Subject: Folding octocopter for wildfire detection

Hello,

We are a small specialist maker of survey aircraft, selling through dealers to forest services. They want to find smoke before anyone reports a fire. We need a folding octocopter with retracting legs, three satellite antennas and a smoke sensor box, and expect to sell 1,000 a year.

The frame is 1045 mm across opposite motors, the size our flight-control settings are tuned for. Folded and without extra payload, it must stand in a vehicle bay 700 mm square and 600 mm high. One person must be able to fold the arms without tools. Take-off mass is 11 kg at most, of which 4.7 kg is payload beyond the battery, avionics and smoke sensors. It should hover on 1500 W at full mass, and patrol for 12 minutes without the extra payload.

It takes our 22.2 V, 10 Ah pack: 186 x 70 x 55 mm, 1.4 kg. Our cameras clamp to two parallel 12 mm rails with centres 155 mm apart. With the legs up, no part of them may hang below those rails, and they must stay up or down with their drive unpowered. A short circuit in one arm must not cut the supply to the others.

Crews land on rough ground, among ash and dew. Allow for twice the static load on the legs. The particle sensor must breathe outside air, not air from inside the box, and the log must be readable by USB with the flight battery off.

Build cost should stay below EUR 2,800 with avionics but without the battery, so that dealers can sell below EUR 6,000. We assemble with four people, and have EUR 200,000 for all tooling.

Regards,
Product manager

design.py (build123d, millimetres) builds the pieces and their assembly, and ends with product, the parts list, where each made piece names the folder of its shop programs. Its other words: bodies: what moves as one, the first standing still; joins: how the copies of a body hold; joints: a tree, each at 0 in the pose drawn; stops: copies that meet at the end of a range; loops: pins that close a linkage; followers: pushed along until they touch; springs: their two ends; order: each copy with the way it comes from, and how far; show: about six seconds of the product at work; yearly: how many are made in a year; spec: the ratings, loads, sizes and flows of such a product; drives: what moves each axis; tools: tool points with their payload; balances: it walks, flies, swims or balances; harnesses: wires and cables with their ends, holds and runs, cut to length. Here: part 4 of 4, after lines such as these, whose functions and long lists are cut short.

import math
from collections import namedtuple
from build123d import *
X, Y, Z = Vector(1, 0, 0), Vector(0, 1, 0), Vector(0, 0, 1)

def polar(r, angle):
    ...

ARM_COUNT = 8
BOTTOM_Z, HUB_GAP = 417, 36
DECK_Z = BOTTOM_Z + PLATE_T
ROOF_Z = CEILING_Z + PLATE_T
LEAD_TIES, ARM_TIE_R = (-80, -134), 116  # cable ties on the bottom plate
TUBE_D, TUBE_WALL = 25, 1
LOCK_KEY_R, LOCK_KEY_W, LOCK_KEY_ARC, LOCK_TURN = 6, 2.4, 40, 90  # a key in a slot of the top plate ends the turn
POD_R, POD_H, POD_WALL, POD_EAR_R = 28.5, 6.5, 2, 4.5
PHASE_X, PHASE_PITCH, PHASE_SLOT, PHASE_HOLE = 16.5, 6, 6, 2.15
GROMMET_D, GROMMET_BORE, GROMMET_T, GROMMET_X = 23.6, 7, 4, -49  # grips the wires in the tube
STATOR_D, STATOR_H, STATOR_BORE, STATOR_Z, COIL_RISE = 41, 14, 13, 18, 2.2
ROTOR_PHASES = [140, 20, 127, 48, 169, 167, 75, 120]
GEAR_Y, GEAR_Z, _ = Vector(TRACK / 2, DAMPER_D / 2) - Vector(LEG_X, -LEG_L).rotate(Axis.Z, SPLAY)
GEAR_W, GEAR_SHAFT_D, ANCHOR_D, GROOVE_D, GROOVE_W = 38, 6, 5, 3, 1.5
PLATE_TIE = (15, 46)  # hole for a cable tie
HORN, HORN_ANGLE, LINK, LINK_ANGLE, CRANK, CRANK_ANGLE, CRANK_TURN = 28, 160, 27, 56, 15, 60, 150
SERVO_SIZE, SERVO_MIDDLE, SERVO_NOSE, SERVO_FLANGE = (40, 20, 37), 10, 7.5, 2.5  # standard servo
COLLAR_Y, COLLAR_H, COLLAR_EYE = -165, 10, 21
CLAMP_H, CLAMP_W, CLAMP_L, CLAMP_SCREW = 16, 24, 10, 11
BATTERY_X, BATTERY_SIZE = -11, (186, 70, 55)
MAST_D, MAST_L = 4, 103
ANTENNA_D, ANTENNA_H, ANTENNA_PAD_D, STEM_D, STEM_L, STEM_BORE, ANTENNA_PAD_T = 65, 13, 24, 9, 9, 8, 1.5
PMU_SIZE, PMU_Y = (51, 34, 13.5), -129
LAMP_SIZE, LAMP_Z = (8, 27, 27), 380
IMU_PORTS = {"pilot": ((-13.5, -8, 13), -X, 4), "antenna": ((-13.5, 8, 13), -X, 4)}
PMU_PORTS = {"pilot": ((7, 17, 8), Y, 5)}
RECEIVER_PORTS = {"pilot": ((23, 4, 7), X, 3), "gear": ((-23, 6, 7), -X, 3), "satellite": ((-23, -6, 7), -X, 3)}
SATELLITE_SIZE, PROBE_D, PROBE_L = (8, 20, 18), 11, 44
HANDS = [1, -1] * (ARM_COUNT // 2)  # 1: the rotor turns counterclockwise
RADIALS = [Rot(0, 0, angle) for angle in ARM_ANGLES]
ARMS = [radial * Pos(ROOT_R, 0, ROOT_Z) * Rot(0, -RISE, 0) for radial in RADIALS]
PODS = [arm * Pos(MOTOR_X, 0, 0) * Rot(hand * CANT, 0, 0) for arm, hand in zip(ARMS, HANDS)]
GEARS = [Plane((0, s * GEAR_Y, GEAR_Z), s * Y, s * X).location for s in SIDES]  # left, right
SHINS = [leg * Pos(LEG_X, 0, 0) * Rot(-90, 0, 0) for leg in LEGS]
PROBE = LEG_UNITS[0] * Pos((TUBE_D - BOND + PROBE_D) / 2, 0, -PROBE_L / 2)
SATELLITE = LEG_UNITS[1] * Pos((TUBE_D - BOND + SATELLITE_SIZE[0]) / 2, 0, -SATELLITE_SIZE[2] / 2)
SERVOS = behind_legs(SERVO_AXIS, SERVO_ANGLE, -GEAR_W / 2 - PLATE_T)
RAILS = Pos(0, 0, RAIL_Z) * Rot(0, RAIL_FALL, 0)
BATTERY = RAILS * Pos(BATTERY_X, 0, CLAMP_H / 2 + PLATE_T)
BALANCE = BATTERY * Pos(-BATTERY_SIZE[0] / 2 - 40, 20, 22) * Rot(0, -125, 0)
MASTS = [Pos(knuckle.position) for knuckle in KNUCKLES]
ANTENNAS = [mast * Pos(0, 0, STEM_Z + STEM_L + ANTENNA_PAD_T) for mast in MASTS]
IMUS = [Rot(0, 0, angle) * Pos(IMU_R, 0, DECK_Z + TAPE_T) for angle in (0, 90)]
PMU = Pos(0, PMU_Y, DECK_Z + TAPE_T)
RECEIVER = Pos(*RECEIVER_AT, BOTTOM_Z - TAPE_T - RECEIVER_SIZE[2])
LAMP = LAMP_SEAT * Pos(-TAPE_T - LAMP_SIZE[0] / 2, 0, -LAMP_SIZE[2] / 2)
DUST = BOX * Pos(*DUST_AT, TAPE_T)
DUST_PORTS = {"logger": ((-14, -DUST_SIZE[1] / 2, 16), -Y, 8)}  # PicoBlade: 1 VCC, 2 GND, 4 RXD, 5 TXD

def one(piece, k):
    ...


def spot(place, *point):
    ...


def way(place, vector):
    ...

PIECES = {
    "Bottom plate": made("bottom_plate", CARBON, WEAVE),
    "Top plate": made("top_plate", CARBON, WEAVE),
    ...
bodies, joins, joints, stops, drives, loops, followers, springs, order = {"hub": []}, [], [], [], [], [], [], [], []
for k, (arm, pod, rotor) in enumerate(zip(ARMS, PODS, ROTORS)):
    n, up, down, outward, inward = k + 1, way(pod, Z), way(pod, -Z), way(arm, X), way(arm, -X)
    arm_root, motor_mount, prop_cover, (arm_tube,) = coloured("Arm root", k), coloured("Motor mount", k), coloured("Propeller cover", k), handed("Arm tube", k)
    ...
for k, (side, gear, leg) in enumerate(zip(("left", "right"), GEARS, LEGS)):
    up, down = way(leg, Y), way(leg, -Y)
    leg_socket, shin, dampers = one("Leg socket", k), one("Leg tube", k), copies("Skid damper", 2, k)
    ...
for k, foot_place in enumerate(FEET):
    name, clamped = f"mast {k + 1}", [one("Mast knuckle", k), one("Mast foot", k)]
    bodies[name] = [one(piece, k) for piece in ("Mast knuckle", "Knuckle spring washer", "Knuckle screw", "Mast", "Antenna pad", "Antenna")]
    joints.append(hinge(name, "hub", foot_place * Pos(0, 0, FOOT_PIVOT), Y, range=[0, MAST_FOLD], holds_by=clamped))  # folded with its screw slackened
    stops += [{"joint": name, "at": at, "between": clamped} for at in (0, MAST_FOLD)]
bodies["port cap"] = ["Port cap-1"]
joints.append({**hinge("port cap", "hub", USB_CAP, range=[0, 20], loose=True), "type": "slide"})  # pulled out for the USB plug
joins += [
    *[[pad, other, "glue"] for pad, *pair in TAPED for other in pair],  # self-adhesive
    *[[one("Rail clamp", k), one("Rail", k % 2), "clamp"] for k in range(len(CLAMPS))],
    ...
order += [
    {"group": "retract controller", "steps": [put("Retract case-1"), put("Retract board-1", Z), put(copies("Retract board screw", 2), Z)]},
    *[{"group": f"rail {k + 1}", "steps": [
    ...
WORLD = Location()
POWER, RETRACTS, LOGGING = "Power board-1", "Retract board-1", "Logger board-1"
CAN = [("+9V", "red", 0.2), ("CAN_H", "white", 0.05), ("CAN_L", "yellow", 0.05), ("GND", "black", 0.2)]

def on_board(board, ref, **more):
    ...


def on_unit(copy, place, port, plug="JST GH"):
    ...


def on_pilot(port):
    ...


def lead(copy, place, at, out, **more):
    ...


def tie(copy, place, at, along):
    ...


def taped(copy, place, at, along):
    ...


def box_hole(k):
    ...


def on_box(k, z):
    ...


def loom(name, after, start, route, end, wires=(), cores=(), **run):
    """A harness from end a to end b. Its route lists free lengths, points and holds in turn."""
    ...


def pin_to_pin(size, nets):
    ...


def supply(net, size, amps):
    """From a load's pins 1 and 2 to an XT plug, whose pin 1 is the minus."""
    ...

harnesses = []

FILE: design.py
for k, (radial, arm, pod) in enumerate(zip(RADIALS, ARMS, PODS)):
    n, board, hung, inward = k + 1, one("Speed controller", k), one("Pivot nut", k), way(pod, (-1, 0, 0.3))
    windings = lead(one("Stator", k), pod, (-PHASE_X, 0, STATOR_Z - COIL_RISE), -Z, row=way(pod, Y), pitch=PHASE_PITCH)
    tails = list(enumerate(("red", "black", "blue"), 1))[::HANDS[k]]
    phases = [(phase, tail, pad, f"AWG16 silicone {colour}", 18.4) for (pad, phase), (tail, colour) in zip(enumerate("UVW", 1), tails)]
    # The leads cross the pod in a slack S, so the floating motor doesn't pull on their joints
    harnesses.append(loom(f"Motor {n}", board, windings, [46, spot(pod, -PHASE_X, 0, POD_H), spot(pod, 0, 0, 0)], on_board(board, "J2", out=way(pod, (-1, 0, 1))), phases))
    harnesses.append({
        "name": f"Arm {n}", "after": board,
        "ends": {
            "supply": on_board(board, "J1", out=inward), "throttle": on_board(board, "J3", out=inward),
            "power plug": on_board(POWER, f"J{10 + n}", keyed="by place", after=hung), "signal plug": on_board(POWER, f"J{20 + n}", keyed="by place", after=hung),
        },
        "holds": {
            "pod": {"by": one("Arm grommet", k), "at": spot(pod, GROMMET_X, 0, 0), "along": way(pod, X)},
            "hub": {**tie("Bottom plate-1", radial, (ARM_TIE_R, 0, DECK_Z + 4), X), "after": hung},
        },
        "runs": [
            ["supply", 35, "pod"], ["throttle", 35, "pod"], {"via": ["pod", 395, spot(arm, 10, 0, 0), "hub"], "cover": "braid"},
            ["hub", 35, "power plug"], ["hub", 55, "signal plug"],
        ],
        "wires": [
            [f"VBAT>ARM{n}_V", "supply.1", "power plug.2", "AWG14 silicone red", 22.5], ["GND", "supply.2", "power plug.1", "AWG14 silicone black", 22.5],
            [f"PWM>PWM{n}", "throttle.1", "signal plug.1", "AWG26 silicone orange", 0.01], ["SIGNAL_GND>GND", "throttle.2", "signal plug.2", "AWG26 silicone brown", 0.01],
        ],
    })

BATTERY_PLUG, PLUG_WAY = [-171, 0, 379], X.rotate(Axis.Y, -50)
LEAD_HOLDS = [tie("Bottom plate-1", WORLD, (x, 0, BOTTOM_Z - 7), -X) for x in LEAD_TIES]
MAIN_WIRES = pin_to_pin("AWG8 silicone", [("VBAT", "red", 68), ("GND", "black", 68)])
harnesses += [
    loom("Main lead", "Power nut-1", on_board(POWER, "J1", out=list(-Z), after="Power board-1"),
         [76, (-42, 0, 401), LEAD_HOLDS[0], 54, LEAD_HOLDS[1], 22.5],
         {"by": "AS150", "mates": "Battery lead.b", "at": BATTERY_PLUG, "out": list(PLUG_WAY), "row": list(Y)}, MAIN_WIRES),
    loom("Battery lead", "Battery strap-1", lead("Battery-1", BATTERY, (-BATTERY_SIZE[0] / 2, 0, 38), -X, row=list(Y), pitch=8),
         [130, (-135, 0, 350), (-172, 0, 330)],
         {"by": "AS150", "mates": "Main lead.b", "at": BATTERY_PLUG, "out": list(-PLUG_WAY), "row": list(Y)}, MAIN_WIRES),
    loom("Balance lead", "Battery strap-1", lead("Battery-1", BATTERY, (-BATTERY_SIZE[0] / 2, 20, 14), -X), [45, (-120, 20, 356)],
         {"on": "Battery-1", "drawn": "Balance plug-1", "by": "JST XH 7", "at": spot(BALANCE), "out": way(BALANCE, -Z), "row": list(Y)},
         pin_to_pin("AWG22 silicone", [(f"CELL{k}", colour, 1) for k, colour in enumerate(("black", "blue", "yellow", "white", "green", "orange", "red"))])),
    loom("Throttle", "Autopilot-1", on_pilot("motors"), [40, (28, 38, 447)], on_board(POWER, "J2"),
         pin_to_pin("AWG28 silicone", [*[(f"PWM{k + 1}", "orange", 0.01) for k in range(ARM_COUNT)], ("GND", "brown", 0.08)])),
    loom("Avionics supply", "Autopilot-1", lead("Power module-1", PMU, (-6, PMU_SIZE[1] / 2, 7), Y), [32], on_board(POWER, "J3", keyed="by place"), supply("AVIONICS_V", "AWG20", 1)),
    loom("Autopilot supply", "Autopilot-1", on_unit("Power module-1", PMU, PMU_PORTS["pilot"]), [95, (8, -75, 444)], on_pilot("power"),
         pin_to_pin("AWG26 silicone", [("+9V", "red", 0.5)] * 2 + [("PACK_SENSE", "yellow", 0.01)] + [("GND", "black", 0.5)] * 2), cover="twisted"),
    loom("Front inertial unit", "Autopilot-1", on_pilot("front imu"), [82, (75, -5, 447)], on_unit("Inertial unit-1", IMUS[0], IMU_PORTS["pilot"]), cores=CAN),
    loom("Left inertial unit", "Autopilot-1", on_pilot("left imu"), [93, (3, 70, 447)], on_unit("Inertial unit-2", IMUS[1], IMU_PORTS["pilot"]), cores=CAN),
    loom("Lamp", "Status lamp-1", lead("Status lamp-1", LAMP, (0, LAMP_SIZE[1] / 2, 20), Y),
         [54, taped("Bottom plate-1", WORLD, (-106, -34, BOTTOM_Z - 1.5), Y), 115, (-108, -15, 424), (-94, -10, 443)], on_pilot("lamp"), cores=CAN),
    loom("Receiver", "Autopilot-1", on_unit("Receiver-1", RECEIVER, RECEIVER_PORTS["pilot"]), [120, (90, -30, 408), (89, -11, 418), (80, -12, 441)], on_pilot("receiver"),
         pin_to_pin("AWG26 silicone", [("SBUS", "orange", 0.01), ("+9V", "red", 0.1), ("GND", "brown", 0.1)]), cover="twisted"),
    loom("Gear supply", "Power nut-1", on_board(RETRACTS, "J1"), [90, (-78, -32, 391), (-96, -12, 408), (-97, -9, 422)], on_board(POWER, "J4", keyed="by place"), supply("GEAR_V", "AWG22", 1)),
    loom("Gear channel", "Receiver-1", on_unit("Receiver-1", RECEIVER, RECEIVER_PORTS["gear"]), [90, (0, -48, 400), (-26, -59, 380)], on_board(RETRACTS, "J2", keyed="by label"),
         [("GEAR", 1, 1, "AWG26 silicone orange", 0.01), ("GND", 3, 3, "AWG26 silicone brown", 0.01)], cover="twisted"),
    loom("Payload supply", "@sensors", on_board(LOGGING, "J1"),
         [115, (30, -46, 517), box_hole(0), (67, -44, 512), on_box(0, 28), 95, (74, -22, 468), (91, 3, 445)],
         on_board(POWER, "J5", keyed="by place"), supply("PAYLOAD_V", "AWG22", 0.3), cover="sleeve"),
    loom("Payload data", "@sensors", on_board(LOGGING, "J4", keyed="by label"),
         [75, (44, 8, 496), box_hole(2), (69, 10, 490), on_box(2, 10), 91, (70, 9, 460), (83, 7, 456), (72, 8, 450)], {**on_pilot("payload"), "after": "Autopilot-1"},
         cores=[("PILOT_TX>RX", "green", 0.01), ("PILOT_RX>TX", "yellow", 0.01), ("GND", "black", 0.01)]),
    loom("Particle sensor", "Particle sensor-1", on_unit("Particle sensor-1", DUST, DUST_PORTS["logger"], "PicoBlade"), [37, (-3.5, 0, 490)], on_board(LOGGING, "J2"),
         [("+5V", 1, 1, "AWG28 red", 0.1), ("GND", 2, 2, "AWG28 black", 0.1), ("RX>TX", 4, 3, "AWG28 green", 0.01), ("TX>RX", 5, 4, "AWG28 yellow", 0.01)]),
]

# Rows: the side of the mast that the cable is tied to, the loop past the mast's hinge, the socket
ANTENNA_ENDS = [
    (1, [100, (116, 14, 478), (94, 10, 462), (94, 9, 443)], on_unit("Inertial unit-1", IMUS[0], IMU_PORTS["antenna"])),
    (-1, [118, (-36, 98, 476), (-10, 96, 460), (-8, 97, 441)], on_unit("Inertial unit-2", IMUS[1], IMU_PORTS["antenna"])),
    (1, [150, (-36, -100, 476), (-12, -104, 459), (-14, -80, 446)], on_pilot("antenna")),
]
for k, (side, points, end) in enumerate(ANTENNA_ENDS):
    route = [93, spot(ANTENNAS[k], 24, 0, -16), spot(ANTENNAS[k], 8, 0, -42), tie(one("Mast", k), MASTS[k], (0, side * (MAST_D / 2 + 1.5), 44), -Z), *points]
    harnesses.append(loom(f"Antenna {k + 1}", one("Knuckle screw", k), lead(one("Antenna", k), ANTENNAS[k], (ANTENNA_D / 2, 0, ANTENNA_H / 2 - 2.5), -Z), route, end, cores=CAN))

SERVO_ROUTES = [
    [55, (-46, 86, 406), taped("Bottom plate-1", WORLD, (-46, 62, BOTTOM_Z - 1.5), -Y), 150, (-48, 0, 390), (-47, -50, 379)],
    [55, (-46, -93, 406), taped("Bottom plate-1", WORLD, (-46, -117, BOTTOM_Z - 1.5), -Y), 130, (-58, -136, 410), (-66, -112, 392), (-62, -74, 379)],
]
for k, side in enumerate(("Left", "Right")):
    harnesses.append(loom(
        f"{side} servo", "Gear base screw-1", lead(one("Servo", k), SERVOS[k], (SERVO_MIDDLE - SERVO_SIZE[0] / 2, 0, -25), -X), SERVO_ROUTES[k], on_board(RETRACTS, f"J{3 + k}", keyed="by label"),
        pin_to_pin("AWG22", [(side.upper() + net, colour, amps) for net, colour, amps in (("", "orange", 0.01), ("_6V", "red", 1.4), ("_RETURN", "brown", 1.4))]), cover="bonded",
    ))


def round_leg(k, angle, z, r=TUBE_D / 2 + 1.4):
    return spot(SHINS[k], *polar(r, angle), z)


def leg_tie(k, angle, z):
    return tie(one("Leg tube", k), WORLD, round_leg(k, angle, z), way(SHINS[k], Z))


SPIRAL = [round_leg(1, 45 - 45 * k, 6 * k - 246) for k in range(11)]

# Both cables pass their leg's pivot in a loop near its axis
harnesses += [
    loom("Air probe", "@sensors", lead("Air probe-1", PROBE, (0, 0, PROBE_L), Z), [
        37, leg_tie(0, 90, -215), 90, round_leg(0, 130, COLLAR_Y, 17), leg_tie(0, 90, -130), 61, leg_tie(0, 90, -70),
        125, (-27, GEAR_Y, GEAR_Z), tie("Servo plate-1", GEARS[0], (PLATE_TIE[0] + 3.5, PLATE_TIE[1], -GEAR_W / 2 - 3.4), Y),
        92, (-40, 122, 412), taped("Bottom plate-1", WORLD, (-93, 90, BOTTOM_Z - 1.4), Vector(polar(1, 235))),
        62, taped("Bottom plate-1", WORLD, (-106, 34, BOTTOM_Z - 1.4), Y), 92, (-106, 12, 420), (-102, 8, 458),
        taped("Top plate-1", WORLD, (-75, -5, ROOF_Z + 1.4), Vector(polar(1, -35))), 62, on_box(1, 28), 100, (-44, -30, 512), box_hole(1), (-18, -24, 512),
    ], on_board(LOGGING, "J3", keyed="by label"), cores=[("+3V3", "red", 0.01), ("GND", "black", 0.01), ("PROBE", "white", 0.01)]),
    loom("Satellite receiver", "Leg spring-2", lead("Satellite receiver-1", SATELLITE, (0, 0, SATELLITE_SIZE[2]), Z), [
        66, *SPIRAL[:3], leg_tie(1, -90, -228), 110, *SPIRAL[4:], leg_tie(1, -90, -178), 128, round_leg(1, -90, COLLAR_Y + COLLAR_H, 18), round_leg(1, 180, -115), leg_tie(1, 90, -70),
        125, (27, -GEAR_Y, GEAR_Z), tie("Gear plate-2", GEARS[1], (-19, 36, -GEAR_W / 2 - 3.4), Y), 62, (18, -70, 405), (12, -58, 408),
    ], on_unit("Receiver-1", RECEIVER, RECEIVER_PORTS["satellite"]), cores=[("+3V3", "orange", 0.03), ("GND", "black", 0.03), ("DATA", "grey", 0.01)]),
]


def spun(turns, square=False):
    """All rotors after so many turns; square: stopped with their blades along their arms."""
    return {f"rotor {k + 1}": 360 * turns + square * (-HANDS[k] * ROTOR_PHASES[k] % 180) for k in range(ARM_COUNT)}


def every(joint, value):
    return {f"{joint} {k + 1}": value for k in range(ARM_COUNT)}


product = {
    "name": "Wildfire detection octocopter",
    "yearly": 1000,
    "pieces": PIECES,
    "bodies": bodies,
    "joins": joins,
    "joints": joints,
    "stops": stops,
    "loops": loops,
    "followers": followers,
    "springs": springs,
    "drives": drives,
    "harnesses": harnesses,
    "order": order,
    "balances": True,
    "tools": [{"on": "Battery tray-1", "at": spot(RAILS, 0, 0, CLAMP_H / 2), "payload_kg": 4.7}],
    "show": [
        {"move": spun(2), "seconds": 0.8, "steady": True},
        {"move": {**spun(7), "left crank": CRANK_TURN, "right crank": CRANK_TURN}, "seconds": 1.5, "steady": True},
        {"move": spun(10), "seconds": 0.9, "steady": True},
        {"move": {**spun(14, square=True), "left crank": 0, "right crank": 0}, "seconds": 1.5, "steady": True},
        {"move": every("lock", LOCK_TURN), "seconds": 0.4},
        {"move": every("arm", 50), "seconds": 1.2},
    ],
    "spec": {"grams": 6300, "volts": 22.2, "watts": 1500, "size": [None, None, 594]},
}
